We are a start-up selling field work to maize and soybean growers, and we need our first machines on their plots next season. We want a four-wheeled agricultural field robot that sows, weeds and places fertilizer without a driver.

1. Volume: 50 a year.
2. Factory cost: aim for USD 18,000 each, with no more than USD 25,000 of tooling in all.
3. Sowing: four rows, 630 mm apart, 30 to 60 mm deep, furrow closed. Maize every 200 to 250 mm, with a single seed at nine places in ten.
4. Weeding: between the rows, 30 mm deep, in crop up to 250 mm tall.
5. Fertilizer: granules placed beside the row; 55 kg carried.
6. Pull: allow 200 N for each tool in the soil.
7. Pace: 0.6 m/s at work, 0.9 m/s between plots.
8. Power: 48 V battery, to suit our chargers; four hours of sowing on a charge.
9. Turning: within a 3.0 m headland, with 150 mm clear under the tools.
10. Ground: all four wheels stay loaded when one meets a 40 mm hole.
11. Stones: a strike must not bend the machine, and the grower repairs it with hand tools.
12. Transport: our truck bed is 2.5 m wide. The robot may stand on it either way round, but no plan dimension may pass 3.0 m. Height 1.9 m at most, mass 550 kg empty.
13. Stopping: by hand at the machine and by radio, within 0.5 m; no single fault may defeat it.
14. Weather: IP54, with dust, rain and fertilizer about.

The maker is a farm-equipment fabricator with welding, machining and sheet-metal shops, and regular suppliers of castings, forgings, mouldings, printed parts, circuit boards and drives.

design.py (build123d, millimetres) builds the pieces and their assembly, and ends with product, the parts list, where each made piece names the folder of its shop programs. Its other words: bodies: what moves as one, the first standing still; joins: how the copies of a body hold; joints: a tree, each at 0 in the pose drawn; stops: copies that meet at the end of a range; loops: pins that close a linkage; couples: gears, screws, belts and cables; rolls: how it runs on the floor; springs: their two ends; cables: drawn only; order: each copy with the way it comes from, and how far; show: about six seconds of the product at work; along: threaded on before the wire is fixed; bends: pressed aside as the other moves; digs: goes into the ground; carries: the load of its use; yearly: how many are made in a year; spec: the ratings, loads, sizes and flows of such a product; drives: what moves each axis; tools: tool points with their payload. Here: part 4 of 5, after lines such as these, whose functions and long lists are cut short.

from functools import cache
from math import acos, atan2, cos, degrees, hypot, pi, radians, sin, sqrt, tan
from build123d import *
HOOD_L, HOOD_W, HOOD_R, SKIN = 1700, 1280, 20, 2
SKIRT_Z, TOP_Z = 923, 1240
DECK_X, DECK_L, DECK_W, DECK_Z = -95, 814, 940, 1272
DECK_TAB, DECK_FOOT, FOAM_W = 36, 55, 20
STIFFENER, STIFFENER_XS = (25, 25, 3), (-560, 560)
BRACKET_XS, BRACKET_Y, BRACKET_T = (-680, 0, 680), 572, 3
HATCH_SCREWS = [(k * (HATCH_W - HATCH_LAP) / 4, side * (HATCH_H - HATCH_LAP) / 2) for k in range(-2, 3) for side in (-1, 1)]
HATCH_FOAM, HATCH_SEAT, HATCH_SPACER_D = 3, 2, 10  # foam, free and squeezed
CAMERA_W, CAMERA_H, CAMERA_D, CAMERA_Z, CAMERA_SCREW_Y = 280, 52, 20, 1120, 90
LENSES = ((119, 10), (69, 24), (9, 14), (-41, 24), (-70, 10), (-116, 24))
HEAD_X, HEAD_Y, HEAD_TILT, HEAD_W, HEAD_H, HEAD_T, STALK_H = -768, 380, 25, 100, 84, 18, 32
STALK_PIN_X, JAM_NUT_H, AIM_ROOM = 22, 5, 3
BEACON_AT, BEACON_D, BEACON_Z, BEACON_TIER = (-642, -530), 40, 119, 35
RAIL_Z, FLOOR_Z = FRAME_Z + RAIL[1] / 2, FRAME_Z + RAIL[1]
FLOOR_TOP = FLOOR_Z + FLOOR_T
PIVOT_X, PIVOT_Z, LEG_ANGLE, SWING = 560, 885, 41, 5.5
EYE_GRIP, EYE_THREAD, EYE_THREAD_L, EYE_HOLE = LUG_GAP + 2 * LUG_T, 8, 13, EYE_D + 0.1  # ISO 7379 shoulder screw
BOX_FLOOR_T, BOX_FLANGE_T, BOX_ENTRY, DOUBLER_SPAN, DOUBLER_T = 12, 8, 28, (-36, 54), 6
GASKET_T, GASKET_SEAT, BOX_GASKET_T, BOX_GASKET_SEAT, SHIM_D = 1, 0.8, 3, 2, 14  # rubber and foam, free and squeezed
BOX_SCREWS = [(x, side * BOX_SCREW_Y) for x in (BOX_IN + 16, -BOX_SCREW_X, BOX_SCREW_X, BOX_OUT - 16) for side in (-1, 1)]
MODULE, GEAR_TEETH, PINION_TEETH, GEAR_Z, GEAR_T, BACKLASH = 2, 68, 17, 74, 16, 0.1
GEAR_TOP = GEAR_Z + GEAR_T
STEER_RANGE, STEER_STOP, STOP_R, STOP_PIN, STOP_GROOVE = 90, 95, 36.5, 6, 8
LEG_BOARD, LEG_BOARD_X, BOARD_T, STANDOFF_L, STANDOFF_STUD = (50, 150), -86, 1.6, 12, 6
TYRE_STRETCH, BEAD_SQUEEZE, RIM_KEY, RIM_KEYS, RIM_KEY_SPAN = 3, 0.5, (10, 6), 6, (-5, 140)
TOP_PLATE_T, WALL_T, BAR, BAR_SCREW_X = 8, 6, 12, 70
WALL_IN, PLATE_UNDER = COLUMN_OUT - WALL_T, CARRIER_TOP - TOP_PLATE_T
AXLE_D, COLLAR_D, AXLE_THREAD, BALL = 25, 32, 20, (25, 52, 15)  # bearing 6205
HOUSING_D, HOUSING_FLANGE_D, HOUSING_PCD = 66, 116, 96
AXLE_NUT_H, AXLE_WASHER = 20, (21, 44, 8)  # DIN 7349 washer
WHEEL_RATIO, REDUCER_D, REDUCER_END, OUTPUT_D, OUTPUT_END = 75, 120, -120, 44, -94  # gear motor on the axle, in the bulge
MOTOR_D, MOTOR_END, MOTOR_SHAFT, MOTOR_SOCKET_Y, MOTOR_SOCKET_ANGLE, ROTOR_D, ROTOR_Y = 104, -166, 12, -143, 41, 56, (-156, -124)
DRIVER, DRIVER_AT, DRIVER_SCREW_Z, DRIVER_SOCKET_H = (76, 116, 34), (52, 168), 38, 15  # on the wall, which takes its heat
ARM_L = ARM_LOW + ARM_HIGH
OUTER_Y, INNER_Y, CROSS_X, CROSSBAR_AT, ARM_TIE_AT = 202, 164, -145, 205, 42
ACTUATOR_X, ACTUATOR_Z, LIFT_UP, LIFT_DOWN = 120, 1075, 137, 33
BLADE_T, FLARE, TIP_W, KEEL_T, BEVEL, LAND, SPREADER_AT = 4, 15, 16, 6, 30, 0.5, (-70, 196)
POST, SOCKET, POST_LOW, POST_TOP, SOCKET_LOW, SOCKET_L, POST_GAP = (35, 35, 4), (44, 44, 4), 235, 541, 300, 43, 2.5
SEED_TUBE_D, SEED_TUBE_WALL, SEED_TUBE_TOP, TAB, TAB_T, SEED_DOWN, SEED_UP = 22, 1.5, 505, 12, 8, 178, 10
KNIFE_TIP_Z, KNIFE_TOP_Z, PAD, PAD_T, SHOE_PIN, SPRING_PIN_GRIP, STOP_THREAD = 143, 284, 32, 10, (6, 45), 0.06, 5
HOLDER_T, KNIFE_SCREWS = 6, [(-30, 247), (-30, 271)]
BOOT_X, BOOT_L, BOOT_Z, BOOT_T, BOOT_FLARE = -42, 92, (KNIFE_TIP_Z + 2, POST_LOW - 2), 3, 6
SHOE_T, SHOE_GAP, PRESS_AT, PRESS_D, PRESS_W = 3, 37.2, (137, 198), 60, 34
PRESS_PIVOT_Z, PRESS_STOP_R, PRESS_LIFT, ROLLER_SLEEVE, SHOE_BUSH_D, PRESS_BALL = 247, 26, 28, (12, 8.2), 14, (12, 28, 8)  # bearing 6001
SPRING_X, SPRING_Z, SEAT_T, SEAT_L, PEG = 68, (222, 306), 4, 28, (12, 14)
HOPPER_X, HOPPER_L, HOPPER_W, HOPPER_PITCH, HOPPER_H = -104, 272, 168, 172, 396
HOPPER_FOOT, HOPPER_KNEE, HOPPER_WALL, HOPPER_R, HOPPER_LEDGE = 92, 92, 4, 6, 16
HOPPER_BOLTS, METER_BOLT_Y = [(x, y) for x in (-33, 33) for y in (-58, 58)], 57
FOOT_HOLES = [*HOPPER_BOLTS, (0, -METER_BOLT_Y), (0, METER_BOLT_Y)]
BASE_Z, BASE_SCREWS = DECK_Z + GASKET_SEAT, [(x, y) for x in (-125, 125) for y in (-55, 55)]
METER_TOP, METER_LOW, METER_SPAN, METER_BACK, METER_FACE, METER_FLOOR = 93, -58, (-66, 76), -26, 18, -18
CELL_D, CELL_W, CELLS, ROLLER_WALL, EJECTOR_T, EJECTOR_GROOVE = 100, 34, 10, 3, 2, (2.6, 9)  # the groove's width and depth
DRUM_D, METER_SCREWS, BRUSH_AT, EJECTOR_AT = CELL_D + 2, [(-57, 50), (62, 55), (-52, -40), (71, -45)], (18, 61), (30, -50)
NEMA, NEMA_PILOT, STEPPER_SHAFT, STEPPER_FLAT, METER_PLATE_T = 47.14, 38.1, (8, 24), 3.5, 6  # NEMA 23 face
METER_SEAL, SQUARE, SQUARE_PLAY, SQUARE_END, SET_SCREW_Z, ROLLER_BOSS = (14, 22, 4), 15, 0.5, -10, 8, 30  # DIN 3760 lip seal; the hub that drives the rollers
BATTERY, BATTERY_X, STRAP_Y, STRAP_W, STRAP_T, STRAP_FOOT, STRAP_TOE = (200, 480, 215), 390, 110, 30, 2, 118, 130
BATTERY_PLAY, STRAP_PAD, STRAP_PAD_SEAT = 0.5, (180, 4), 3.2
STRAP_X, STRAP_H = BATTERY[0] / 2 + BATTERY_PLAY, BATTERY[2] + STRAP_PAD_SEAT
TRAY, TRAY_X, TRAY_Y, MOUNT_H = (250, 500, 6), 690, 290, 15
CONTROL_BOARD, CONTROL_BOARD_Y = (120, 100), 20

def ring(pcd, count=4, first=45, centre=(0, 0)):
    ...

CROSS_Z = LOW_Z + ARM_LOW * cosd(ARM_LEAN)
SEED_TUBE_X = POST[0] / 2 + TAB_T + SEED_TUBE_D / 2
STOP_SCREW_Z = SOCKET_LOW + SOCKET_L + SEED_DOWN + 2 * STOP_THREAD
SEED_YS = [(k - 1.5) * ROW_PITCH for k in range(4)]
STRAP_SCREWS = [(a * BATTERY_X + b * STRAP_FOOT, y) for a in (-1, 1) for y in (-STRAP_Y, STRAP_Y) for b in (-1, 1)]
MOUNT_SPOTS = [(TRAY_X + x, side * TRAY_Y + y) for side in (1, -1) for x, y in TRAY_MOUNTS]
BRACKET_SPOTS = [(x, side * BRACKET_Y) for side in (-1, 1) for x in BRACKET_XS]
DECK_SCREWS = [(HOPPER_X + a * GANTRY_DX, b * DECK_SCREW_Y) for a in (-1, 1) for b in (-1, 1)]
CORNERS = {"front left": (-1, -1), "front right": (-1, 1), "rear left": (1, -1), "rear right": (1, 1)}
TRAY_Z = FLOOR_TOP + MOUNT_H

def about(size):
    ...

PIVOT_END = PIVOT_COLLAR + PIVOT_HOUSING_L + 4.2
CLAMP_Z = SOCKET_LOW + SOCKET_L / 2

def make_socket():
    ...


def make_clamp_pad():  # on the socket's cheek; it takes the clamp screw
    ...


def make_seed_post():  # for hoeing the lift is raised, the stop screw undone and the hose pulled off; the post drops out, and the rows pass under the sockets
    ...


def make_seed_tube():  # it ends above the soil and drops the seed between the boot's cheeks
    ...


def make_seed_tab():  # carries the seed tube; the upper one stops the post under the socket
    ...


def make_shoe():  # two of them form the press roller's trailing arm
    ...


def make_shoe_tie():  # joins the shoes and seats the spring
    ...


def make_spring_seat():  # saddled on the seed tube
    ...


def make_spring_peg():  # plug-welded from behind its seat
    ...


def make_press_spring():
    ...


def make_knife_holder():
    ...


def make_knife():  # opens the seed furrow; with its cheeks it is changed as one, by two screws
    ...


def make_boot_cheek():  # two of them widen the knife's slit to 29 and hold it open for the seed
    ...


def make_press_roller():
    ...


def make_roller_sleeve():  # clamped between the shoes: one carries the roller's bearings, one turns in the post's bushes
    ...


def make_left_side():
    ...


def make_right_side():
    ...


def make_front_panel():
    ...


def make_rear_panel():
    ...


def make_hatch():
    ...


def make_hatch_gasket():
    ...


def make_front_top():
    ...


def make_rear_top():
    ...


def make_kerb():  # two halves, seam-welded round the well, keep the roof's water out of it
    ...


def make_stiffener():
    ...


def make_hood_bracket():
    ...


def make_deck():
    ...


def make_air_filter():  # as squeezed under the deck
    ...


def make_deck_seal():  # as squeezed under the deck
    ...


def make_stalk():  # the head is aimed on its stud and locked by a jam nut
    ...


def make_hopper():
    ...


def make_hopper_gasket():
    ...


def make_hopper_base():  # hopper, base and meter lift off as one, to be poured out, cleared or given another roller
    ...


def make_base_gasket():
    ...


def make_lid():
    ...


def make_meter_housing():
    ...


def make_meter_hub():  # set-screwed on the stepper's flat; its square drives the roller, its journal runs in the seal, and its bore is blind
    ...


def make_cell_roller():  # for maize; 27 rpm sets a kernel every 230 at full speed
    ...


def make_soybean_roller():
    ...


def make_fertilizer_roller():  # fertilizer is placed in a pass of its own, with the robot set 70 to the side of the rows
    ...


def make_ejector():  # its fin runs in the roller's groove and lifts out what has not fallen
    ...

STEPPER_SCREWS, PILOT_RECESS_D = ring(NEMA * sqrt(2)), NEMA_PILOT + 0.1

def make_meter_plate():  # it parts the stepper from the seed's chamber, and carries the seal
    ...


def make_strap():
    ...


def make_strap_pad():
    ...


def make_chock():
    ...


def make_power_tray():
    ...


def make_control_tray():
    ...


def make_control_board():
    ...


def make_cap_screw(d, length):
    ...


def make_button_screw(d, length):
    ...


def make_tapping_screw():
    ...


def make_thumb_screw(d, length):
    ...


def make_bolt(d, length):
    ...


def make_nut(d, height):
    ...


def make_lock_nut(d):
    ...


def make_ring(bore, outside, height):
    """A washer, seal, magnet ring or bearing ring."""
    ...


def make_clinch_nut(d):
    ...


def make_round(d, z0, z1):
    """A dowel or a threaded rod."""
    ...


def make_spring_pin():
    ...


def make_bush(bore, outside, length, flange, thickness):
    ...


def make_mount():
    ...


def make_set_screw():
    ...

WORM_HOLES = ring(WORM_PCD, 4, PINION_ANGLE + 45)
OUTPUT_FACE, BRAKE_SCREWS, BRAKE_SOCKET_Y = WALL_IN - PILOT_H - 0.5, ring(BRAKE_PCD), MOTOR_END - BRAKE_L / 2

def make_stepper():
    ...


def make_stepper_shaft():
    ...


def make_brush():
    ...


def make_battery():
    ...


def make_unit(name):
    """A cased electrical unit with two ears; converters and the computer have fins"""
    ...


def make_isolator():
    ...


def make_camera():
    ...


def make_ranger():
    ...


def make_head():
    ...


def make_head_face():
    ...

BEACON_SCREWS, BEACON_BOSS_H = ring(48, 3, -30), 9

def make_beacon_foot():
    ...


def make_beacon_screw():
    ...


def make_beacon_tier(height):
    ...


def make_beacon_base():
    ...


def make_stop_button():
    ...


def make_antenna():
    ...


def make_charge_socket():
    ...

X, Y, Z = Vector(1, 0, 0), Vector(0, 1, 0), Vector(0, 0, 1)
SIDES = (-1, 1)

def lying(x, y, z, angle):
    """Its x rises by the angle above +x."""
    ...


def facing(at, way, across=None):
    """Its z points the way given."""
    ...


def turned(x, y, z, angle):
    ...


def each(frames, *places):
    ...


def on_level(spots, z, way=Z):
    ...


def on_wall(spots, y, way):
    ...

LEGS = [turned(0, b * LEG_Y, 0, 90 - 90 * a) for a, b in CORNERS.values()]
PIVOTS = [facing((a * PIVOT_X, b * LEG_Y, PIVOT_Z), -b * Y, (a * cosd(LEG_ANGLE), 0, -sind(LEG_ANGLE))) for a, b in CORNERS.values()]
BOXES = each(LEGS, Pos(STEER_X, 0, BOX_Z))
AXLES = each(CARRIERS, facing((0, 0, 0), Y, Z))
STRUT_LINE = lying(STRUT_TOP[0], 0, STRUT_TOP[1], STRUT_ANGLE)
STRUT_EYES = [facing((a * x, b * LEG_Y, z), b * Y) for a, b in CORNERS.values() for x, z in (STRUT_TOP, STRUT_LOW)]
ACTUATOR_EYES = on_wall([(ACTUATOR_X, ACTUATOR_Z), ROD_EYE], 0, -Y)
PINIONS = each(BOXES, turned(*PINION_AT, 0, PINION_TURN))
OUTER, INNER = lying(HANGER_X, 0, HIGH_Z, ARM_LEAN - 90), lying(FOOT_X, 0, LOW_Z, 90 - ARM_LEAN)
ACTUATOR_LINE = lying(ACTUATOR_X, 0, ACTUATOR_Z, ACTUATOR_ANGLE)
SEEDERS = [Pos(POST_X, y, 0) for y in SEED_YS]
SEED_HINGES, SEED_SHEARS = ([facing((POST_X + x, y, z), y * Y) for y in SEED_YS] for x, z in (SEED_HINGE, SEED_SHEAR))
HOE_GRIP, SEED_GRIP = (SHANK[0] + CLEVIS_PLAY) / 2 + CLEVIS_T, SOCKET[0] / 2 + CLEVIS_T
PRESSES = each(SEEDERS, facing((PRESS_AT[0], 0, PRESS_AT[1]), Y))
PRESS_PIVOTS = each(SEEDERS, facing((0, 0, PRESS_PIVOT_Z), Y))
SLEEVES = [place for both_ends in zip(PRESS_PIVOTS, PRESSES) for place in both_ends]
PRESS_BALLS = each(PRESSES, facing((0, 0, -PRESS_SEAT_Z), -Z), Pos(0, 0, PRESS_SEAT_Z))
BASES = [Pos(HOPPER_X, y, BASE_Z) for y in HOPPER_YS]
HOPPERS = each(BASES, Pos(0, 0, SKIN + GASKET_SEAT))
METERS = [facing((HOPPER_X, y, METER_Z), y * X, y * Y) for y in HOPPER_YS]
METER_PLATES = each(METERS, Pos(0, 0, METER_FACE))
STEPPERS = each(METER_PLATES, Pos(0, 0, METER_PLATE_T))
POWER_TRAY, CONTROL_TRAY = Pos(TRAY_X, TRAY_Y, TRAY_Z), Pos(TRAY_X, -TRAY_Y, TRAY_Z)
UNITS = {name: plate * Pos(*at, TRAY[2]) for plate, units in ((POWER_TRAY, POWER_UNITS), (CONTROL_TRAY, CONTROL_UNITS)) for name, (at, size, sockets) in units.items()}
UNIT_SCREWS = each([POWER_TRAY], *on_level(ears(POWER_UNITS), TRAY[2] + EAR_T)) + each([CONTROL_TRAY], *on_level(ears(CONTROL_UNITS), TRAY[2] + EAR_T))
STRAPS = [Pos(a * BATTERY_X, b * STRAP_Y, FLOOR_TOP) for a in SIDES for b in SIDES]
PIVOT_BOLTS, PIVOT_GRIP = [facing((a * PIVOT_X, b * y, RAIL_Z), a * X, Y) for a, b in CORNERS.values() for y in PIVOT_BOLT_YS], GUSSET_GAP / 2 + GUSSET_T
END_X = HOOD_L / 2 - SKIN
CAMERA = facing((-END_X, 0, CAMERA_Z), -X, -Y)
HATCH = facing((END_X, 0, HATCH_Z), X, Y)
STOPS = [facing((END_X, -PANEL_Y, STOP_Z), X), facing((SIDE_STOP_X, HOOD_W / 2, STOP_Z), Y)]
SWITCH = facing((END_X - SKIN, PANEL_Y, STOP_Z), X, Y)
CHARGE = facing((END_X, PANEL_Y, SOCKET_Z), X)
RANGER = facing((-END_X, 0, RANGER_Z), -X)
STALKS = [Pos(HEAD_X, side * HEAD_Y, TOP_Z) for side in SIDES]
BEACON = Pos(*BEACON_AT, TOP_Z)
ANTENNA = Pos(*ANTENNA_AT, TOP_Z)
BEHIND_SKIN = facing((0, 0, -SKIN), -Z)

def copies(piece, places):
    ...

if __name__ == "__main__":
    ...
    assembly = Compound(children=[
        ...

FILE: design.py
        *copies(make_lock_nut(5), each(SEED_SHEARS, facing((0, 0, -SEED_GRIP), -Z))),  # Socket shear nut
        *copies(make_socket(), each(SEEDERS, lying(0, 0, CLAMP_Z, 90))),  # Socket
        *copies(make_clamp_pad(), each(SEEDERS, facing((0, SEED_GRIP, CLAMP_Z), Y, X))),  # Clamp pad
        *copies(make_nut(10, 5), each(SEEDERS, facing((0, SEED_GRIP + PAD_T, CLAMP_Z), Y))),  # Clamp nut
        *copies(make_bolt(10, 25), each(SEEDERS, facing((0, POST[0] / 2 + 25, CLAMP_Z), Y))),  # Clamp screw
        *copies(make_seed_post(), each(SEEDERS, lying(0, 0, 0, 90))),  # Seed post
        *copies(make_seed_tube(), each(SEEDERS, lying(SEED_TUBE_X, 0, 0, 90))),  # Seed tube
        *copies(make_seed_tab(), each(SEEDERS, *[facing((POST[0] / 2, 0, z), X, Y) for z in (SOCKET_LOW - SEED_UP - TAB / 2, POST_LOW + TAB / 2)])),  # Seed tab
        *copies(make_thumb_screw(STOP_THREAD, 12), each(SEEDERS, facing((0, POST[0] / 2, STOP_SCREW_Z), Y))),  # Stop screw
        *copies(make_knife(), each(SEEDERS, Location(Plane.XZ.offset(-BLADE_T / 2)))),  # Knife
        *copies(make_knife_holder(), each(SEEDERS, Location(Plane.XZ.offset(-BLADE_T / 2 - HOLDER_T)))),  # Knife holder
        *copies(make_button_screw(6, 10), each(SEEDERS, *on_wall(KNIFE_SCREWS, -BLADE_T / 2, -Y))),  # Knife screw
        *copies(make_boot_cheek(), each(SEEDERS, *[turned(BOOT_X, s * (BLADE_T + BOOT_T) / 2, 0, s * BOOT_FLARE) for s in SIDES])),  # Boot cheek
        *copies(make_bush(ROLLER_SLEEVE[0], SHOE_BUSH_D, 7, 20, 1), each(PRESS_PIVOTS, facing((0, 0, -POST[0] / 2), -Z), Pos(0, 0, POST[0] / 2))),  # Shoe bush
        *copies(make_spring_pin(), each(SEEDERS, facing((0, -SHOE_PIN[1] / 2, PRESS_PIVOT_Z + PRESS_STOP_R), Y))),  # Shoe pin
        *copies(make_shoe(), each(SEEDERS, *[Pos(0, s * (SHOE_GAP + SHOE_T) / 2, 0) for s in SIDES])),  # Shoe
        *copies(make_shoe_tie(), each(SEEDERS, Pos(SPRING_X, 0, SPRING_Z[0] - SEAT_T))),  # Shoe tie
        *copies(make_spring_seat(), each(SEEDERS, Pos(SPRING_X, 0, SPRING_Z[1]))),  # Spring seat
        *copies(make_spring_peg(), each(SEEDERS, lying(SPRING_X, 0, SPRING_Z[0] - SEAT_T, 90), lying(SPRING_X, 0, SPRING_Z[1] + SEAT_T, -90))),  # Spring peg
        *copies(make_press_spring(), each(SEEDERS, Pos(SPRING_X, 0, SPRING_Z[0]))),  # Press spring
        *copies(make_press_roller(), PRESSES),  # Press roller
        *copies(make_ring(17.5, *PRESS_BALL[1:]), PRESS_BALLS),  # Roller outer ring
        *copies(make_ring(PRESS_BALL[0], 17.1, PRESS_BALL[2]), PRESS_BALLS),  # Roller inner ring
        *copies(make_ring(12.1, 17, 1.5), each(PRESS_BALLS, Pos(0, 0, PRESS_BALL[2]))),  # Roller shim
        *copies(make_roller_sleeve(), SLEEVES),  # Roller sleeve
        *copies(make_cap_screw(8, 55), each(SLEEVES, facing((0, 0, -SHOE_GAP / 2 - SHOE_T), -Z))),  # Roller bolt
        *copies(make_lock_nut(8), each(SLEEVES, Pos(0, 0, SHOE_GAP / 2 + SHOE_T))),  # Roller nut

        *copies(make_battery(), [Pos(s * BATTERY_X, 0, FLOOR_TOP) for s in SIDES]),  # Battery
        *copies(make_chock(), [Pos(a * BATTERY_X, b * ((BATTERY[1] + BAR) / 2 + BATTERY_PLAY), FLOOR_TOP + BAR / 2) for a in SIDES for b in SIDES]),  # Chock
        *copies(make_strap(), STRAPS),  # Strap
        *copies(make_strap_pad(), each(STRAPS, Pos(0, 0, STRAP_H - STRAP_PAD[1]))),  # Strap pad
        *copies(make_cap_screw(6, 8), on_level(STRAP_SCREWS, FLOOR_TOP + STRAP_T)),  # Strap screw
        *copies(make_mount(), on_level(MOUNT_SPOTS, FLOOR_TOP)),  # Rubber mount
        *copies(make_button_screw(6, 8), on_level(MOUNT_SPOTS, FLOOR_Z, -Z)),  # Mount screw
        POWER_TRAY * make_power_tray(),  # Power tray-1
        CONTROL_TRAY * make_control_tray(),  # Control tray-1
        *copies(make_button_screw(6, 12), on_level(MOUNT_SPOTS, TRAY_Z + TRAY[2])),  # Tray screw
        UNITS["Main fuse"] * make_unit("Main fuse"),  # Main fuse-1
        UNITS["Control converter"] * make_unit("Control converter"),  # Control converter-1
        *copies(make_unit("Contactor"), [UNITS["Contactor"], UNITS["Second contactor"]]),  # Contactor
        UNITS["Fuse block"] * make_unit("Fuse block"),  # Fuse block-1
        UNITS["Tool converter"] * make_unit("Tool converter"),  # Tool converter-1
        UNITS["Meter driver"] * make_unit("Meter driver"),  # Meter driver-1
        UNITS["Lift driver"] * make_unit("Lift driver"),  # Lift driver-1
        UNITS["Computer"] * make_unit("Computer"),  # Computer-1
        UNITS["Inertial sensor"] * make_unit("Inertial sensor"),  # Inertial sensor-1
        UNITS["Radio"] * make_unit("Radio"),  # Radio-1
        *copies(make_cap_screw(5, 8), UNIT_SCREWS),  # Unit screw
        CONTROL_TRAY * Pos(0, CONTROL_BOARD_Y, TRAY[2] + STANDOFF_L) * make_control_board(),  # Control board-1

        turned(0, -HOOD_W / 2, SKIRT_Z, 180) * make_left_side(),  # Left side-1
        Pos(0, HOOD_W / 2, SKIRT_Z) * make_right_side(),  # Right side-1
        facing((-END_X, 0, 0), X, Y) * make_front_panel(),  # Front panel-1
        facing((END_X - SKIN, 0, 0), X, Y) * make_rear_panel(),  # Rear panel-1
        Pos(0, 0, TOP_Z - SKIN) * make_front_top(),  # Front top-1
        Pos(0, 0, TOP_Z - SKIN) * make_rear_top(),  # Rear top-1
        *copies(make_kerb(), [turned(DECK_X, 0, TOP_Z, 90 + 90 * s) for s in SIDES]),  # Kerb
        *copies(make_stiffener(), [facing((x, 0, TOP_Z - SKIN), -Z, Y) for x in STIFFENER_XS]),  # Stiffener
        *copies(make_hood_bracket(), [turned(x, y, FLOOR_TOP, 180 * (y < 0)) for x, y in BRACKET_SPOTS]),  # Hood bracket
        *copies(make_clinch_nut(6), on_level(BRACKET_SPOTS, FLOOR_TOP + BRACKET_T)),  # Bracket nut
        *copies(make_cap_screw(6, 10), on_level(BRACKET_SPOTS, FLOOR_Z, -Z)),  # Hood screw
        HATCH * Pos(0, 0, HATCH_SEAT - HATCH_FOAM) * make_hatch_gasket(),  # Hatch gasket-1
        *copies(make_ring(5.3, HATCH_SPACER_D, HATCH_SEAT), each([HATCH], *on_level(HATCH_SCREWS, 0))),  # Hatch spacer
        HATCH * Pos(0, 0, HATCH_SEAT) * make_hatch(),  # Hatch-1
        *copies(make_clinch_nut(5), each([HATCH], *on_level(HATCH_SCREWS, -SKIN, -Z))),  # Hatch nut
        *copies(make_button_screw(5, 8), each([HATCH], *on_level(HATCH_SCREWS, HATCH_SEAT + SKIN))),  # Hatch screw
        *copies(make_stop_button(), STOPS),  # Stop button
        CHARGE * make_charge_socket(),  # Charge socket-1
        SWITCH * make_isolator(),  # Isolator-1
        *copies(make_nut(22, 6), [*each([*STOPS, CHARGE], BEHIND_SKIN), SWITCH * Pos(0, 0, SKIN)]),  # Panel nut
        CAMERA * make_camera(),  # Camera-1
        *copies(make_round(24, 0, 3), [CAMERA * Pos(-y, 0, CAMERA_D - 4) for y, d in LENSES if d == 24]),  # Camera lens
        *copies(make_round(10, 0, 3), [CAMERA * Pos(-y, 0, CAMERA_D - 4) for y, d in LENSES if d == 10]),  # Camera window
        *copies(make_round(14, 0, 3), [CAMERA * Pos(-y, 0, CAMERA_D - 4) for y, d in LENSES if d == 14]),  # Projector window
        *copies(make_cap_screw(5, 10), [CAMERA * Pos(s * CAMERA_SCREW_Y, 0, 0) * BEHIND_SKIN for s in SIDES]),  # Camera screw
        RANGER * make_ranger(),  # Range sensor-1
        *copies(make_stalk(), STALKS),  # Stalk
        *copies(make_round(3, 0, 8), each(STALKS, Pos(STALK_PIN_X, 0, -3))),  # Stalk pin
        *copies(make_nut(12, 6), each(STALKS, BEHIND_SKIN)),  # Stalk nut
        *copies(make_nut(10, JAM_NUT_H), each(STALKS, Pos(0, 0, STALK_H - JAM_NUT_H))),  # Head nut
        *copies(make_head(), each(STALKS, Pos(0, 0, STALK_H))),  # Row head
        *copies(make_head_face(), each(STALKS, Pos(0, 0, STALK_H))),  # Row head face
        BEACON * make_beacon_foot(),  # Beacon foot-1
        *copies(make_beacon_screw(), each([BEACON], *on_level(BEACON_SCREWS, BEACON_BOSS_H))),  # Beacon screw
        BEACON * make_round(16, 15, 66),  # Beacon pole-1
        BEACON * make_beacon_base(),  # Beacon base-1
        BEACON * Pos(0, 0, BEACON_Z) * make_beacon_tier(BEACON_TIER),  # Green lamp-1
        BEACON * Pos(0, 0, BEACON_Z + BEACON_TIER) * make_beacon_tier(BEACON_TIER),  # Amber lamp-1
        BEACON * Pos(0, 0, BEACON_Z + 2 * BEACON_TIER) * make_beacon_tier(BEACON_TIER),  # Red lamp-1
        BEACON * Pos(0, 0, BEACON_Z + 3 * BEACON_TIER) * make_beacon_tier(11),  # Beacon cap-1
        ANTENNA * make_antenna(),  # Antenna-1
        *copies(make_nut(16, 8), each([RANGER, BEACON, ANTENNA], BEHIND_SKIN)),  # Sensor nut

        Pos(DECK_X, 0, DECK_Z) * make_deck(),  # Deck-1
        *copies(make_air_filter(), [Pos(DECK_X, s * (DECK_W / 2 - 2 * SKIN - FOAM_W / 2), TOP_Z) for s in SIDES]),  # Air filter
        *copies(make_deck_seal(), [turned(DECK_X + s * (DECK_L / 2 - 2 * SKIN - FOAM_W / 2), 0, TOP_Z, 90) for s in SIDES]),  # Deck seal
        *copies(make_button_screw(5, 8), on_level(DECK_SCREWS, DECK_Z)),  # Deck screw
        *copies(make_base_gasket(), each(BASES, Pos(0, 0, -GASKET_SEAT))),  # Base gasket
        *copies(make_hopper_base(), BASES),  # Hopper base
        *copies(make_thumb_screw(5, 12), each(BASES, *on_level(BASE_SCREWS, SKIN))),  # Base screw
        *copies(make_hopper(), HOPPERS),  # Hopper
        *copies(make_hopper_gasket(), each(HOPPERS, Pos(0, 0, -GASKET_SEAT))),  # Hopper gasket
        *copies(make_lid(), each(HOPPERS, Pos(0, 0, HOPPER_H))),  # Lid
        *copies(make_ring(6.4, 18, 1.6), each(HOPPERS, *on_level(FOOT_HOLES, HOPPER_WALL))),  # Hopper washer
        *copies(make_button_screw(6, 14), each(HOPPERS, *on_level(HOPPER_BOLTS, HOPPER_WALL + 1.6))),  # Hopper bolt
        *copies(make_clinch_nut(6), each(HOPPERS, *on_level(HOPPER_BOLTS, -GASKET_SEAT - SKIN, -Z))),  # Hopper nut
        *copies(make_button_screw(6, 25), each(HOPPERS, *on_level(FOOT_HOLES[-2:], HOPPER_WALL + 1.6))),  # Meter bolt
        *copies(make_meter_housing(), METERS),  # Meter housing
        *copies(make_brush(), METER_PLATES),  # Brush
        *copies(make_cap_screw(4, 12), each(METER_PLATES, Pos(*BRUSH_AT, METER_PLATE_T))),  # Brush screw
        *copies(make_cell_roller(), each(METERS, facing((0, 0, CELL_W / 2), -Z, X))),  # Cell roller
        *copies(make_ejector(), METERS),  # Ejector
        *copies(make_tapping_screw(), each(METER_PLATES, Pos(*EJECTOR_AT, METER_PLATE_T))),  # Ejector screw
        *copies(make_soybean_roller(), each(METERS, facing((0, 0, METER_BACK), -Z, X))),  # Soybean roller
        *copies(make_fertilizer_roller(), each(METERS, facing((0, 0, METER_BACK - CELL_W), -Z, X))),  # Fertilizer roller
        *copies(make_thumb_screw(6, 75), each(METERS, facing((0, 0, METER_BACK - 2 * CELL_W), -Z))),  # Stowing screw
        *copies(make_meter_plate(), METER_PLATES),  # Meter plate
        *copies(make_ring(*METER_SEAL), METER_PLATES),  # Meter seal
        *copies(make_meter_hub(), METERS),  # Meter hub

        *copies(make_set_screw(), each(METERS, facing((STEPPER_FLAT + 4, 0, SET_SCREW_Z), X))),  # Hub screw
        *copies(make_cap_screw(4, 16), each(METER_PLATES, *on_level(METER_SCREWS, METER_PLATE_T))),  # Meter screw
        *copies(make_stepper(), STEPPERS),  # Stepper
        *copies(make_stepper_shaft(), STEPPERS),  # Stepper shaft
        *copies(make_cap_screw(4, 10), each(STEPPERS, *on_level(STEPPER_SCREWS, 5))),  # Stepper screw
    ])


# Pieces: what they are made of, and what is bought

GREEN, SILVER, GREY, ZINC, BLACK = "#27a85c paint", "#c3c5c7 paint", "#9d9d99 paint", "zinc steel", "black plastic"
S235, S355, C45, SHEET_AL, BAR_AL, POM = "mild steel S235", "structural steel S355", "steel C45", "aluminium 5052-H32", "aluminium 6061-T6", "acetal (POM)"
MADE = [
    (S235, SILVER, "Floor, Gantry post, Gantry rail, Funnel plate, Chock, Rail sleeve"),
    (S355, SILVER, "Side rail, End rail, Cross rail, Lift beam, Beam tie, Actuator post, Outrigger, High track, Gusset, Strut lug, Frame lug, Leg lug, Pivot housing, Leg tube, Pivot shaft"),
    (S355, GREEN, "Box shell, Box doubler, Carrier top, Carrier wall, Crossbar lug, Lift hanger, Lift foot, Outer arm, Inner arm, Arm boss, Crossbar, Arm tie, Roller pin, Low track"),
    (S355, "#6f9f84 paint", "Arm bar"),
    (S235, GREEN, "Box cheek, Box flange, Carrier cheek, Cover bar, Foot tie, Track tie"),
    (S355, GREEN, "Outer rail, Inner rail, Toolbar end, Hoe cheek, Socket cheek, Hinge block, Shear block, Shank, Brace, Blade post, Blade keel, Spreader, Knife holder, Seed post, Clamp pad"),
    ("wear steel 450 HB", GREEN, "Blade nose, Left wing, Right wing, Knife, Boot cheek"),
    (S235, GREEN, "Crush sleeve, Socket, Seed tube, Seed tab, Shoe, Shoe tie, Spring seat, Spring peg"),
    ("spring steel", ZINC, "Press spring"),
    ("alloy steel 42CrMo4", ZINC, "Steering shaft, Lift pin"),
    (C45, ZINC, "Sleeve, Axle housing, Axle, Axle spacer, Hub"),
    (C45, "blackened steel", "Steering gear, Pinion"),
    (S235, ZINC, "Strap, Roller sleeve, Loom stay"),
    ("stainless steel 304", "steel", "Meter hub"),
    (SHEET_AL, GREEN, "Carrier cover, Carrier nose, Left side, Right side, Front panel, Rear panel, Front top, Rear top, Kerb, Hood bracket, Hatch, Deck"),
    ("aluminium 6063-T6", GREEN, "Stiffener"),
    (SHEET_AL, GREY, "Rim, Rim flange, Wheel web, Wheel disc"),
    (SHEET_AL, "#d3dad2 paint", "Hopper base"),
    (BAR_AL, GREY, "Disc post, Rim key"),
    (BAR_AL, GREEN, "Box floor"),
    (BAR_AL, "aluminium", "Power tray, Control tray, Meter plate"),
    (BAR_AL, "black paint", "Stalk"),
    (POM, "#3cb56e plastic", "Press roller"),
    ("rubber NBR", "black rubber", "Hopper gasket, Base gasket, Apron, Strap pad"),
    ("foam", "black rubber", "Hatch gasket, Box gasket, Funnel gasket"),
    ("HDPE", "#d3dad2 plastic", "Hopper"),
    ("PP", "#2fae5e plastic", "Lid"),
    (POM, "white plastic", "Meter housing"),
    ("PA12", "white plastic", "Cell roller, Soybean roller, Fertilizer roller"),
    ("PA12", BLACK, "Ejector, Hose tail"),
    ("FR4", "green plastic", "Leg board, Control board"),
]
SHARED = {"Frame lug": "lug", "Leg lug": "lug", "Crossbar lug": "lug", "Lift hanger": "lift_foot", "Rail sleeve": "crush_sleeve"}
# Screws in tapped holes are set with thread-locker, which also seals the through holes; the stalks are bedded on sealant
STANDARD = {
    "ISO4762 M4x6": "Clip screw", "ISO4762 M4x8": "Funnel screw", "ISO4762 M4x10": "Stepper screw", "ISO4762 M4x12": "Encoder screw, Brush screw, Stay screw", "ISO4762 M4x16": "Meter screw",
    "TAPPING 4.2x16": "Ejector screw", "ISO4762 M4x30": "Fan screw", "ISO4762 M4x35": "Brake screw", "ISO4026 M4x4": "Hub screw",
    "ISO4762 M5x8": "Unit screw", "ISO4762 M5x10": "Camera screw", "ISO4762 M5x12": "Pinion screw", "ISO4762 M6x8": "Strap screw", "ISO4762 M6x10": "Hood screw",
    "ISO4762 M8x20": "Shaft screw, Sleeve screw", "ISO4762 M8x25": "Box screw", "ISO4762 M8x30": "Housing screw",
    "ISO4762 M8x50": "Hoe hinge bolt", "ISO4762 M8x55": "Roller bolt", "ISO4762 M8x65": "Socket hinge bolt",
    "ISO7380 M3x6": "Board screw", "ISO7380 M5x8": "Hatch screw, Deck screw", "ISO7380 M5x12": "Cover screw", "ISO7380 M6x8": "Mount screw",
    "ISO7380 M6x10": "Knife screw", "ISO7380 M6x14": "Drive screw, Hopper bolt", "ISO7380 M6x16": "Disc screw", "ISO7380 M6x20": "Steering motor screw", "ISO7380 M6x12": "Tray screw", "ISO7380 M6x25": "Meter bolt",
    "ISO4017 M10x16": "Wheel bolt", "ISO4017 M10x25": "Clamp screw", "ISO4017 M10x60": "Blade bolt", "ISO4017 M10x65": "Gusset bolt",
    "ISO7040 M5": "Hoe shear nut, Socket shear nut", "ISO7040 M8": "Eye nut, Roller nut, Hoe hinge nut, Socket hinge nut", "ISO7040 M10": "Tie nut, Lift nut, Gusset nut",
    "ISO4035 M12x1": "Stalk nut", "ISO4035 M16x1.5": "Gland nut, Sensor nut", "ISO4035 M10": "Clamp nut, Head nut",
    "CLINCH M5": "Hatch nut", "CLINCH M6": "Floor nut, Bracket nut, Hopper nut", "ISO2338 3x8": "Stalk pin", "ROD M10x520": "Tie rod",
    "BEARING 6205": "Outer ring, Inner ring", "BEARING 6001": "Roller outer ring, Roller inner ring", "GLAND M16": "Gland",
}
COARSE = {3: 0.5, 4: 0.7, 5: 0.8, 6: 1, 8: 1.25, 10: 1.5, 12: 1.75}


def threads(d, z0, z1, spots=((0, 0),), male=False, pitch=None):
    return [{"male": male, "d": d, "pitch": pitch or COARSE[d], "from": [x, y, z0], "to": [x, y, z1]} for x, y in spots]


def bought(name, finish, material, grams, tapped=None):
    return {"bought": name, "finish": finish, "material": material, "grams": grams} | ({"threads": tapped} if tapped else {})


STRUT = "double-acting elastomer spring strut, 110 between bushed eyes of 10, 23 stroke, 2.2 kN at mid stroke, 600 N/mm, with end stops"
WORM_MOTOR = "worm gear motor 48 V 250 W, 7000 rpm, 60:1, self-locking, 500-pulse encoder"
GEAR_MOTOR = "brushless gear motor 48 V 750 W, 3300 rpm, 75:1 planetary, keyed hollow shaft 25, 100-pulse encoder, IP65"
BRAKE = "spring-applied friction disc brake 48 V 12 W, 2 Nm, with hand release, IP65"
ACTUATOR = "linear actuator 24 V 120 W, 3000 N, 170 stroke, self-locking, with end switches and position sensor"
STEPPER = "stepper motor NEMA 23, 24 V 2.8 A, 1.2 Nm"
STEREO = "stereo camera USB 5 V 4 W, IP67"
ROW_HEAD = "row camera with LED panel 12 V 12 W, IP67"
STACK_LIGHT = "stack light 12 V 3 W, three colours, on an M16 stem"
TAPERED = "tapered roller bearing 30206"
pieces = {name: {"folder": SHARED.get(name, name.lower().replace(" ", "_")), "material": material, "finish": finish} for material, finish, names in MADE for name in names.split(", ")}
pieces |= {name: {"bought": size} for size, names in STANDARD.items() for name in names.split(", ")}
pieces |= {
    "Pivot bush": bought("flanged plain bush 35 x 39 x 28", "bronze", "sintered bronze", 55),
    "Lift bush": bought("PTFE-lined flanged bush 16 x 18 x 35", "bronze", "phosphor bronze", 17),
    "Shoe bush": bought("PTFE-lined flanged bush 12 x 14 x 8", "bronze", "phosphor bronze", 4),
    "Lift roller": bought("sealed needle track roller NATR 17 PP, 17 x 40 x 21", "steel", "bearing steel 100Cr6", 140),
    "Eye bolt": bought("hexagon socket shoulder screw ISO 7379 10 x 30, M8, class 12.9", "blackened steel", "steel", 33, threads(EYE_THREAD, -EYE_GRIP, -EYE_GRIP - EYE_THREAD_L, male=True)),
    "Base screw": bought("knurled thumb screw DIN 653 M5x12", "steel", "stainless steel 304", 12, threads(5, 0, -12, male=True)),
    "Stowing screw": bought("knurled thumb screw M6x75", "steel", "stainless steel 304", 33, threads(6, 0, -75, male=True)),
    "Axle clip": bought("circlip DIN 471 25 x 1.2", "blackened steel", "spring steel", 2) | {"flexible": True},
    "Roller shim": bought("shim ring 12 x 17 x 1.5", "steel", "stainless steel 304", 1.3),
    "Pivot nut": bought("self-locking slotted nut M30x1.5", ZINC, "steel", 45, threads(30, 0, 7, pitch=1.5)),
    "Steering nut": bought("self-locking slotted nut M30x1.5", ZINC, "steel", 45, threads(30, 0, 7, pitch=1.5)),
    "Axle nut": bought("nylon-insert nut DIN 985 M20x1.5", ZINC, "steel", 60, threads(AXLE_THREAD, 0, AXLE_NUT_H, pitch=1.5)),
    "Stop pin": bought("hardened dowel pin ISO 8734 6 x 20", "steel", "bearing steel 100Cr6", 4.4),
    "Shoe pin": bought("coiled spring pin ISO 8750 6 x 45", "blackened steel", "spring steel", 7.5),
    "Stop screw": bought("knurled thumb screw DIN 653 M5x12", "steel", "stainless steel 304", 12, threads(STOP_THREAD, 0, -12, male=True)),
    "Hoe shear bolt": bought("hexagon screw M5x45, class 4.6, threaded to the head", ZINC, "steel", 7, threads(5, 0, -45, male=True)),
    "Socket shear bolt": bought("hexagon screw M5x60, class 4.6, threaded to the head", ZINC, "steel", 9, threads(5, 0, -60, male=True)),
    "Axle washer": bought("heavy washer DIN 7349 21 x 44 x 8", ZINC, "steel", 74),
    "Lift washer": bought("heavy washer DIN 7349 10.5 x 25 x 4", ZINC, "steel", 13),
    "Lock pin": bought("solid detent pin 12, grip 50, with knob and two spring balls", ZINC, "steel", 100),
    "Box shim": bought("shim ring DIN 988 8 x 14 x 2", "steel", "steel", 1.6),
    "Hatch spacer": bought("spacer ring 5.3 x 10 x 2", ZINC, "steel", 0.9),
    "Loom bung": bought("split bung 20 for a cable of 10", "black rubber", "rubber EPDM", 3),
    "Shaft bung": bought("split bung 16 for a cable of 9", "black rubber", "rubber EPDM", 2),
    "Shaft grommet": bought("grommet for a hole of 16, bore 13", "black rubber", "rubber EPDM", 1),
    "Loom clip": bought("rubber-lined cable clip DIN 3016, for a cable of 9, band 9", ZINC, "steel", 4),
    "Hose grommet": bought("membrane grommet for a hole of 50", "black rubber", "rubber EPDM", 6),
    "Air filter": bought("self-adhesive filter foam strip 20 x 40", "#0c2412 plastic", "foam", 20),
    "Deck seal": bought("self-adhesive closed-cell foam strip 20 x 40", "#0c2412 plastic", "foam", 90),
    "Skirt seal": bought("self-adhesive closed-cell foam tape 20 x 9", "black rubber", "foam", 150),
    "Pivot washer": bought("thrust washer 30 x 46 x 3", ZINC, "steel", 22),
    "Leg plug": bought("ribbed rubber plug for tube 50 x 3", "#3a3c44 rubber", "rubber EPDM", 16),
    "Box grommet": bought("grommet for a hole of 28", "black rubber", "rubber EPDM", 1.3),
    "Wall grommet": bought("sealing grommet for a hole of 16 and a cable of 9", "black rubber", "rubber EPDM", 1),
    "Strut": bought(STRUT, "#a82424 paint", "steel", 230),
    "Strut rod": bought(STRUT, "chrome", "steel", 70),
    "Steering seal": bought("double-lip shaft seal 36 x 62 x 7", "black rubber", "rubber NBR", 25),
    "Axle seal": bought("double-lip shaft seal 32 x 52 x 7", "black rubber", "rubber NBR", 17),
    "Meter seal": bought("shaft seal DIN 3760 14 x 22 x 4, with a stainless spring", "black rubber", "rubber NBR", 2),
    "Bearing cup": bought(TAPERED, "steel", "bearing steel 100Cr6", 80),
    "Bearing cone": bought(TAPERED, "steel", "bearing steel 100Cr6", 150),
    "Steering key": bought("parallel key DIN 6885 A 8x7x20", "steel", "steel", 8),
    "Drive key": bought("parallel key DIN 6885 A 8x7x36", "steel", "steel", 15),
    "Hub key": bought("parallel key DIN 6885 A 8x7x32", "steel", "steel", 14),
    "Encoder ring": bought("magnetic scale ring 104 x 124, absolute", "dark grey plastic", "ferrite", 45),
    "Encoder head": bought("absolute read head 5 V 0.5 W", BLACK, "PA6", 40),
    "Steering motor": bought(WORM_MOTOR, "dark grey paint", "aluminium", 1500, threads(6, 0, 10, WORM_HOLES)),
    "Steering motor shaft": bought(WORM_MOTOR, "steel", "steel", 150, threads(5, GEAR_TOP - BOX_FLOOR_T - 0.5, GEAR_Z - BOX_FLOOR_T + 2)),
    "Pinion washer": bought("wide washer 5.3 x 20 x 1.5", ZINC, "steel", 3),
    "Hopper washer": bought("wide washer 6.4 x 18 x 1.6", "steel", "stainless steel 304", 3),
    "Standoff": bought("hexagon standoff M3 x 12, male and female", "brass", "brass", 2, threads(3, 0, -STANDOFF_STUD, male=True) + threads(3, STANDOFF_L, STANDOFF_L - 7)),
    "Wheel motor": bought(GEAR_MOTOR, "dark grey paint", "aluminium", 5600, threads(8, WALL_IN, WALL_IN - 18, ring(HOUSING_PCD)) + threads(4, MOTOR_END, MOTOR_END + 12, BRAKE_SCREWS)),
    "Wheel motor shaft": bought(GEAR_MOTOR, "steel", "steel", 700),
    "Reducer output": bought(GEAR_MOTOR, "steel", "steel", 400),
    "Brake": bought(BRAKE, "blackened steel", "steel", 750),
    "Brake hub": bought(BRAKE, "steel", "steel", 50),
    "Wheel driver": bought("brushless motor driver 48 V, 18 A, 24 A peak, with safe torque-off, brake and fan outputs and a 56 V brake chopper, CAN, IP67", "black paint", "aluminium", 400,
                           threads(6, 0, 10, [(0, y) for y in about(2 * DRIVER_SCREW_Z)])),
    "Fan": bought("axial fan 80 x 25 with finger guard, 48 V 3 W, IP68", BLACK, "PBT", 95),
    "Tyre": bought("lugged semi-pneumatic tyre 18 x 7-12, for a keyed rim: six drive grooves 10 x 6 in its base", "#3d3d40 rubber", "rubber NR", 6400),
    "Actuator": bought(ACTUATOR, "aluminium", "aluminium", 2100),
    "Actuator rod": bought(ACTUATOR, "#9db0a4 paint", "stainless steel 304", 400),
    "Battery": bought("LiFePO4 battery 48 V 50 Ah with protection, balancing and thermistor", "#24324a plastic", "ABS", 24000),
    "Rubber mount": bought("rubber mount 20 x 15, M6 both ends", "black rubber", "rubber NR", 14, threads(6, 0, 7) + threads(6, MOUNT_H, MOUNT_H - 7)),
    "Main fuse": bought("covered fuse holder 58 V 100 A, with a way of 30 A for charging", BLACK, "PA6", 90),
    "Isolator": bought("battery isolator switch 58 V 200 A", "red plastic", "PA6", 230, threads(22, 0, 14, male=True, pitch=1.5)),
    "Control converter": bought("DC converter 48 V to 12 V 120 W, with input fuse", "aluminium", "aluminium", 300),
    "Contactor": bought("contactor 58 V 150 A with precharge, coil 12 V 3 W", BLACK, "PA6", 430),
    "Fuse block": bought("fuse block 58 V 150 A, six ways, with return bar and a junction for CAN and the stop pair", BLACK, "PA6", 350),
    "Tool converter": bought("DC converter 48 V to 24 V 360 W", "aluminium", "aluminium", 620),
    "Meter driver": bought("four-axis stepper driver 24 V 3 A, CAN", "black paint", "aluminium", 380),
    "Lift driver": bought("DC motor driver 24 V 10 A, CAN", "black paint", "aluminium", 160),
    "Computer": bought("passively cooled vision computer 12 V 30 W", "dark grey paint", "aluminium", 1500),
    "Inertial sensor": bought("inertial sensor 5 V 0.5 W", "#d9661f paint", "aluminium", 60),
    "Radio": bought("remote-control receiver with two stop relays and antenna socket 12 V 2 W", "grey plastic", "ABS", 130),
    "Antenna": bought("whip antenna 868 MHz on an M16 stud, IP67", BLACK, "ABS", 45, threads(16, 0, -14, male=True, pitch=1.5)),
    "Stop button": bought("mushroom stop button 22 mm, two break contacts, 12 V 3 A", "red plastic", "PA6", 50, threads(22, 0, -14, male=True, pitch=1.5)),
    "Charge socket": bought("capped charging socket 58 V 30 A", BLACK, "PA6", 50, threads(22, 0, -14, male=True, pitch=1.5)),
    "Panel nut": bought("panel nut M22x1.5", BLACK, "PA6", 3, threads(22, 0, 6, pitch=1.5)),
    "Camera": bought(STEREO, "#dfe2e2 paint", "aluminium", 420, threads(5, 0, 10, [(s * CAMERA_SCREW_Y, 0) for s in SIDES])),
    "Camera lens": bought(STEREO, "#6c7074 plastic", "glass", 3),
    "Camera window": bought(STEREO, "#8d9194 plastic", "glass", 1),
    "Projector window": bought(STEREO, "#8d9194 plastic", "glass", 1),
    "Range sensor": bought("ultrasonic range sensor M16, 12 V 0.5 W", "#dfe2e2 plastic", "PBT", 30, threads(16, 0, -28, male=True, pitch=1.5)),
    "Row head": bought(ROW_HEAD, "black paint", "aluminium", 260, threads(10, 3, 13)),
    "Row head face": bought(ROW_HEAD, "#e4e8e6 plastic", "PC", 25),
    "Beacon foot": bought(STACK_LIGHT, BLACK, "ABS", 30, threads(16, 0, -14, male=True, pitch=1.5)),
    "Beacon screw": bought(STACK_LIGHT, "steel", "stainless steel 304", 2),
    "Beacon pole": bought(STACK_LIGHT, "aluminium", "aluminium", 12),
    "Beacon base": bought(STACK_LIGHT, BLACK, "ABS", 35),
    "Green lamp": bought(STACK_LIGHT, "#4f9a3c plastic", "PC", 25),
    "Amber lamp": bought(STACK_LIGHT, "#d0a020 plastic", "PC", 25),
    "Red lamp": bought(STACK_LIGHT, "#b42020 plastic", "PC", 25),
    "Beacon cap": bought(STACK_LIGHT, BLACK, "ABS", 6),
    "Brush": bought("cut-off brush 35 x 15 for seed meters", BLACK, "PA6", 5, threads(4, 0, -10, [BRUSH_AT])),
    "Stepper": bought(STEPPER, "black paint", "steel", 680),
    "Stepper shaft": bought(STEPPER, "steel", "steel", 21),
}
for name in ("Hopper bolt", "Meter bolt", "Hub screw"):  # they lie in fertilizer
    pieces[name] |= {"finish": "steel", "material": "stainless steel 304"}
pieces["Head nut"]["finish"] = "blackened steel"
pieces["Pivot shaft"]["threads"] = threads(30, PIVOT_END + 16, PIVOT_END + 2.5, male=True, pitch=1.5)


def of(names, k=0, count=1):
    """The copies of the named pieces that belong to the k-th of several like sub-assemblies, count to each."""
    return [f"{name}-{k * count + n + 1}" for name in names.split(", ") for n in range(count)]


def point(frame, *at):
    return [round(v, 3) for v in (frame * Pos(*at)).position]


def toward(frame, way):
    return [round(v, 4) for v in (frame * Pos(way)).position - frame.position]


# Bodies and joints

bodies = {"frame": ["Side rail-1"]}
joints, loops, couples, drives, stops, springs = [], [], [], [], [], []


def joint(name, kind, on, moves, at, axis, span=None, **more):
    joints.append({"name": name, "type": kind, "on": on, "moves": moves, "at": list(at), "axis": list(axis)} | ({"range": list(span)} if span else {}) | more)


for k, (corner, (a, b)) in enumerate(CORNERS.items()):
    leg, strut, piston, carrier, wheel, pinion, rotor = (f"{corner} {part}" for part in ("leg", "strut", "strut rod", "carrier", "wheel", "pinion", "rotor"))
    bodies[leg] = (of("Leg tube, Pivot shaft, Pivot nut, Pivot washer, Loom bung, Leg plug, Box shell, Box doubler, Box grommet, Box flange, Box gasket, Box floor, Sleeve, Stop pin, "
                      "Steering seal, Encoder head, Steering motor, Leg board, Loom stay, Loom clip, Clip screw", k) + of("Leg lug, Box cheek, Bearing cup, Encoder screw, Stay screw", k, 2)
                   + of("Box screw, Box shim", k, len(BOX_SCREWS)) + of("Sleeve screw, Steering motor screw, Standoff, Board screw", k, 4) + of("Eye bolt, Eye nut", 2 * k + 1))
    bodies[strut], bodies[piston] = of("Strut", k), of("Strut rod", k)
    bodies[carrier] = (of("Carrier top, Carrier wall, Wall grommet, Carrier nose, Steering shaft, Shaft bung, Shaft grommet, Steering key, Steering gear, Encoder ring, Steering nut, Carrier cover, "
                          "Axle housing, Axle seal, Wheel motor, Brake, Wheel driver, Fan", k) + of("Carrier cheek, Bearing cone, Outer ring, Drive screw", k, 2) + of("Cover bar", k, 3)
                       + of("Cover screw", k, 6) + of("Shaft screw, Housing screw, Brake screw, Fan screw", k, 4))
    bodies[wheel] = (of("Axle, Axle spacer, Axle clip, Axle washer, Axle nut, Drive key, Hub key, Reducer output, Hub, Tyre, Rim, Rim flange, Wheel web, Wheel disc", k)
                     + of("Inner ring", k, 2) + of("Wheel bolt, Disc post, Disc screw", k, 4) + of("Rim key", k, RIM_KEYS))
    bodies[pinion] = of("Steering motor shaft, Pinion, Pinion washer, Pinion screw", k)
    bodies[rotor] = of("Wheel motor shaft, Brake hub", k)
    # 600 N/mm x 11.5 on a lever of 111 holds 770 Nm; full draught with rolling resistance puts 520 Nm on a leg.
    joint(f"{corner} suspension", "hinge", "frame", leg, PIVOTS[k].position, -a * Y, (-SWING, SWING), holds_by=of("Strut, Strut rod", k))
    joint(f"{corner} strut swing", "hinge", "frame", strut, point(STRUT_EYES[2 * k]), Y, (-10, 10))
    joint(f"{corner} strut stroke", "slide", strut, piston, point(STRUT_EYES[2 * k]), toward(LEGS[k] * STRUT_LINE, -X), (-11.5, 11.5), holds_by=of("Strut, Strut rod", k))
    loops.append({"between": [piston, leg], "at": point(STRUT_EYES[2 * k + 1]), "axis": list(Y)})
    joint(f"{corner} steering", "hinge", leg, carrier, point(BOXES[k]), Z, (-STEER_RANGE, STEER_RANGE))
    joint(f"{corner} steering motor", "hinge", leg, pinion, point(PINIONS[k], 0, 0, GEAR_Z), Z)
    joint(f"{corner} wheel", "hinge", carrier, wheel, point(AXLES[k]), -Y)
    joint(f"{corner} wheel motor", "hinge", carrier, rotor, point(AXLES[k], 0, 0, REDUCER_END), -Y)
    couples += [{"follows": f"{corner} steering motor", "drive": f"{corner} steering", "ratio": -GEAR_TEETH / PINION_TEETH, "between": of("Pinion, Steering gear", k)},
                {"follows": f"{corner} wheel motor", "drive": f"{corner} wheel", "ratio": WHEEL_RATIO, "between": of("Wheel motor shaft, Reducer output", k), "unit": True}]
    drives += [{"joint": f"{corner} steering", "by": of("Steering motor, Steering motor shaft", k), "rated": 35, "peak": 80, "speed": 175},
               {"joint": f"{corner} wheel", "by": of("Wheel motor, Wheel motor shaft", k), "rated": 150, "peak": 200, "speed": 264, "brake": True}]

bodies["outer arms"] = of("Crossbar") + of("Outer arm, Arm boss, Crossbar lug, Roller pin, Lift roller", 0, 2) + of("Eye bolt, Eye nut", 9) + of("Lift bush", 0, 8)[::2]
bodies["inner arms"] = (of("Arm tie") + of("Inner arm, Arm bar", 0, 2) + of("Arm boss, Roller pin, Lift roller, Lift pin, Lift washer, Lift nut", 1, 2) + of("Lift bush", 0, 12)[5::2])
bodies["toolbar"] = (of("Foot tie, Track tie, Tie rod") + of("Outer rail, Inner rail, Toolbar end, Lift foot, Low track, Tie nut, Lock pin", 0, 2) + of("Lift pin, Lift washer, Lift nut", 2, 2)
                     + of("Lift bush", 2, 4)[::2] + of("Shank, Brace, Blade post, Blade keel, Blade nose, Left wing, Right wing, Spreader", 0, 5) + of("Crush sleeve", 0, 15)
                     + of("Blade bolt, Hoe cheek", 0, 10) + of("Hoe hinge bolt, Hoe hinge nut, Hoe shear bolt, Hoe shear nut", 0, 5) + of("Socket cheek", 0, 8)
                     + of("Hinge block, Shear block, Socket, Socket hinge bolt, Socket hinge nut, Socket shear bolt, Socket shear nut, Clamp pad, Clamp screw, Clamp nut", 0, 4))
bodies["actuator"], bodies["actuator rod"] = of("Actuator"), of("Actuator rod")
joint("actuator swing", "hinge", "frame", "actuator", point(ACTUATOR_LINE), Y, (-6, 6))
joint("lift", "slide", "actuator", "actuator rod", point(ACTUATOR_LINE), toward(ACTUATOR_LINE, -X), (-LIFT_DOWN, LIFT_UP))
joint("outer arms", "hinge", "frame", "outer arms", point(OUTER), -Y, (-12, 41))
joint("inner arms", "hinge", "outer arms", "inner arms", (CROSS_X, 0, CROSS_Z), Y, (-24, 82))
joint("toolbar", "hinge", "inner arms", "toolbar", point(INNER), -Y, (-12, 41))
loops += [{"between": ["actuator rod", "outer arms"], "at": point(ACTUATOR_EYES[1]), "axis": list(Y)},
          {"between": ["frame", "inner arms"], "type": "slot", "at": point(INNER, ARM_L, 0, 0), "axis": list(Y), "along": list(X)},
          {"between": ["toolbar", "outer arms"], "type": "slot", "at": point(OUTER, ARM_L, 0, 0), "axis": list(Y), "along": list(X)}]
drives.append({"joint": "lift", "by": of("Actuator, Actuator rod"), "rated": 3000, "peak": 4000, "speed": 15, "brake": True})  # the screw locks itself

for k in range(len(SEED_YS)):
    unit, arm, roller, meter = (f"{part} {k + 1}" for part in ("seed unit", "press arm", "press roller", "meter"))
    bodies[unit] = (of("Seed post, Stop screw, Shoe pin, Seed tube, Spring seat, Press spring, Knife, Knife holder", k) + of("Seed tab, Boot cheek, Knife screw, Shoe bush", k, 2)
                    + of("Spring peg", 2 * k + 1))
    bodies[arm] = of("Shoe, Roller sleeve, Roller bolt, Roller nut, Roller inner ring, Roller shim", k, 2) + of("Shoe tie", k) + of("Spring peg", 2 * k)
    bodies[roller], bodies[meter] = of("Press roller", k) + of("Roller outer ring", k, 2), of("Cell roller, Stepper shaft, Meter hub, Hub screw", k)
    joint(f"seed depth {k + 1}", "slide", "toolbar", unit, point(SEEDERS[k], 0, 0, CLAMP_Z), Z, (-SEED_DOWN, SEED_UP), holds_by=of("Clamp screw, Seed post", k))
    stops += [{"joint": f"seed depth {k + 1}", "at": at, "between": [stop, *of("Socket", k)]} for at, stop in zip((SEED_UP, -SEED_DOWN), of("Seed tab", 2 * k) + of("Stop screw", k))]
    joint(arm, "hinge", unit, arm, point(PRESS_PIVOTS[k]), -Y, (0, PRESS_LIFT))
    stops += [{"joint": arm, "at": at, "between": of("Shoe", 2 * k) + of("Shoe pin", k)} for at in (0, PRESS_LIFT)]
    springs.append({"copy": of("Press spring", k)[0]} | {end: [body, point(SEEDERS[k], SPRING_X, 0, z)] for end, body, z in zip(("from", "to"), (arm, unit), SPRING_Z)})
    joint(roller, "hinge", arm, roller, point(PRESSES[k]), Y)
    joint(meter, "hinge", "frame", meter, point(METERS[k]), toward(METERS[k], -Z))
    drives.append({"joint": meter, "by": of("Stepper, Stepper shaft", k), "rated": 0.9, "peak": 1.2, "speed": 690})


# Joins and order of assembly

joins = []


def join(kind, these, those):
    joins.extend([a, b, kind] for a in these for b in those)


def pair(kind, these, those):
    joins.extend([a, b, kind] for a, b in zip(these, those))


def put(names, way=None, travel=60, frame=Location(), path=None):
    if path:
        return {"put": names, "path": [toward(frame, move) for move in path]}
    return {"put": names} | ({"from": toward(frame, way.normalized()), "travel": travel} if way else {})


def both(names, way, travel=60, frame=Location()):
    """A pair that comes from opposite sides, the first from minus."""
    return [put([name], side * way, travel, frame) for side, name in zip(SIDES, names)]


def group(name, steps, way=None, travel=60, frame=Location(), path=None):
    """Steps done aside on the bench, and then the way in."""
    return [{"group": name, "steps": steps}, put([f"@{name}"], way, travel, frame, path)]


def frame_steps():
    """MIG welds; the floor is stitched to the rails. Nothing is machined on the whole frame: lugs and pivot housings are finished in small groups, and the lift hangers set on a mandrel."""
    sides, ends, crosses, beams = (of(name, 0, 2) for name in ("Side rail", "End rail", "Cross rail", "Lift beam"))
    join("weld", sides, ends + crosses)
    join("weld", beams, crosses + of("Beam tie"))
    join("weld", of("Floor"), sides + ends + crosses + beams + of("Gantry post, Chock", 0, 4) + of("Actuator post"))
    pair("weld", beams * 2, of("Lift hanger, High track", 0, 2))
    join("weld", of("Actuator post"), of("Frame lug", 0, 2) + of("Beam tie"))
    join("glue", of("Skirt seal"), sides + ends)
    join("glue", of("Floor"), of("Apron", 0, 2))
    join("press", of("Floor"), of("Floor nut", 0, len(STRAP_SCREWS)) + of("Hose grommet", 0, 4))
    for k in range(2):
        join("weld", of("Gantry rail", k), of("Gantry post", k, 2))
        join("weld", of("Funnel plate", k), of("Gantry post", 0, 4)[k::2])
        join("weld", [crosses[k]], of("Rail sleeve", k, 4))
    for k in range(4):
        join("weld", of("Outrigger", k), [sides[k % 2], *of("Strut lug", k, 2)])
        join("weld", of("Pivot housing", k), of("Gusset", k, 2))
        join("press", of("Pivot housing", k), of("Pivot bush", k, 2))
    outriggers = [step for k in range(4) for step in group(f"outrigger {k + 1}", [put(of("Outrigger", k)), put(of("Strut lug", k, 2), -Z)], -Z)]
    steps = [put(of("Beam tie")), put(beams, Z, 100), put(crosses, Z, 100), put(of("Rail sleeve", 0, 8), X), put(sides, Z, 100), *both(ends, X, 100),
             *outriggers, put(of("Lift hanger, High track", 0, 2), -Z),
             *group("floor", [put(of("Floor")), put(of("Floor nut", 0, len(STRAP_SCREWS)), -Z)], Z, 100),
             *group("actuator post", [put(of("Actuator post")), put(of("Frame lug", 0, 2), -X)], Z, 100),
             put(of("Gantry post, Chock", 0, 4), Z, 100), put(of("Funnel plate", 0, 2), Z, 200), put(of("Gantry rail", 0, 2), Z)]
    for k in range(4):
        housing = [put(of("Pivot housing", k)), put(of("Gusset", k, 2), Z), *both(of("Pivot bush", k, 2), Z, 60, PIVOTS[k])]
        steps += [*group(f"pivot housing {k + 1}", housing, -Z, 100), put(of("Gusset bolt", k, 2), Z, 80, PIVOT_BOLTS[2 * k]), put(of("Gusset nut", k, 2), -Z, 30, PIVOT_BOLTS[2 * k])]
    return steps + [put(of("Gland", 0, 4), Z), put(of("Gland nut", 0, 4), -Z), put(of("Hose grommet", 0, 4), Z), {"put": of("Skirt seal"), "in_place": "wound"}]  # stuck on from the roll
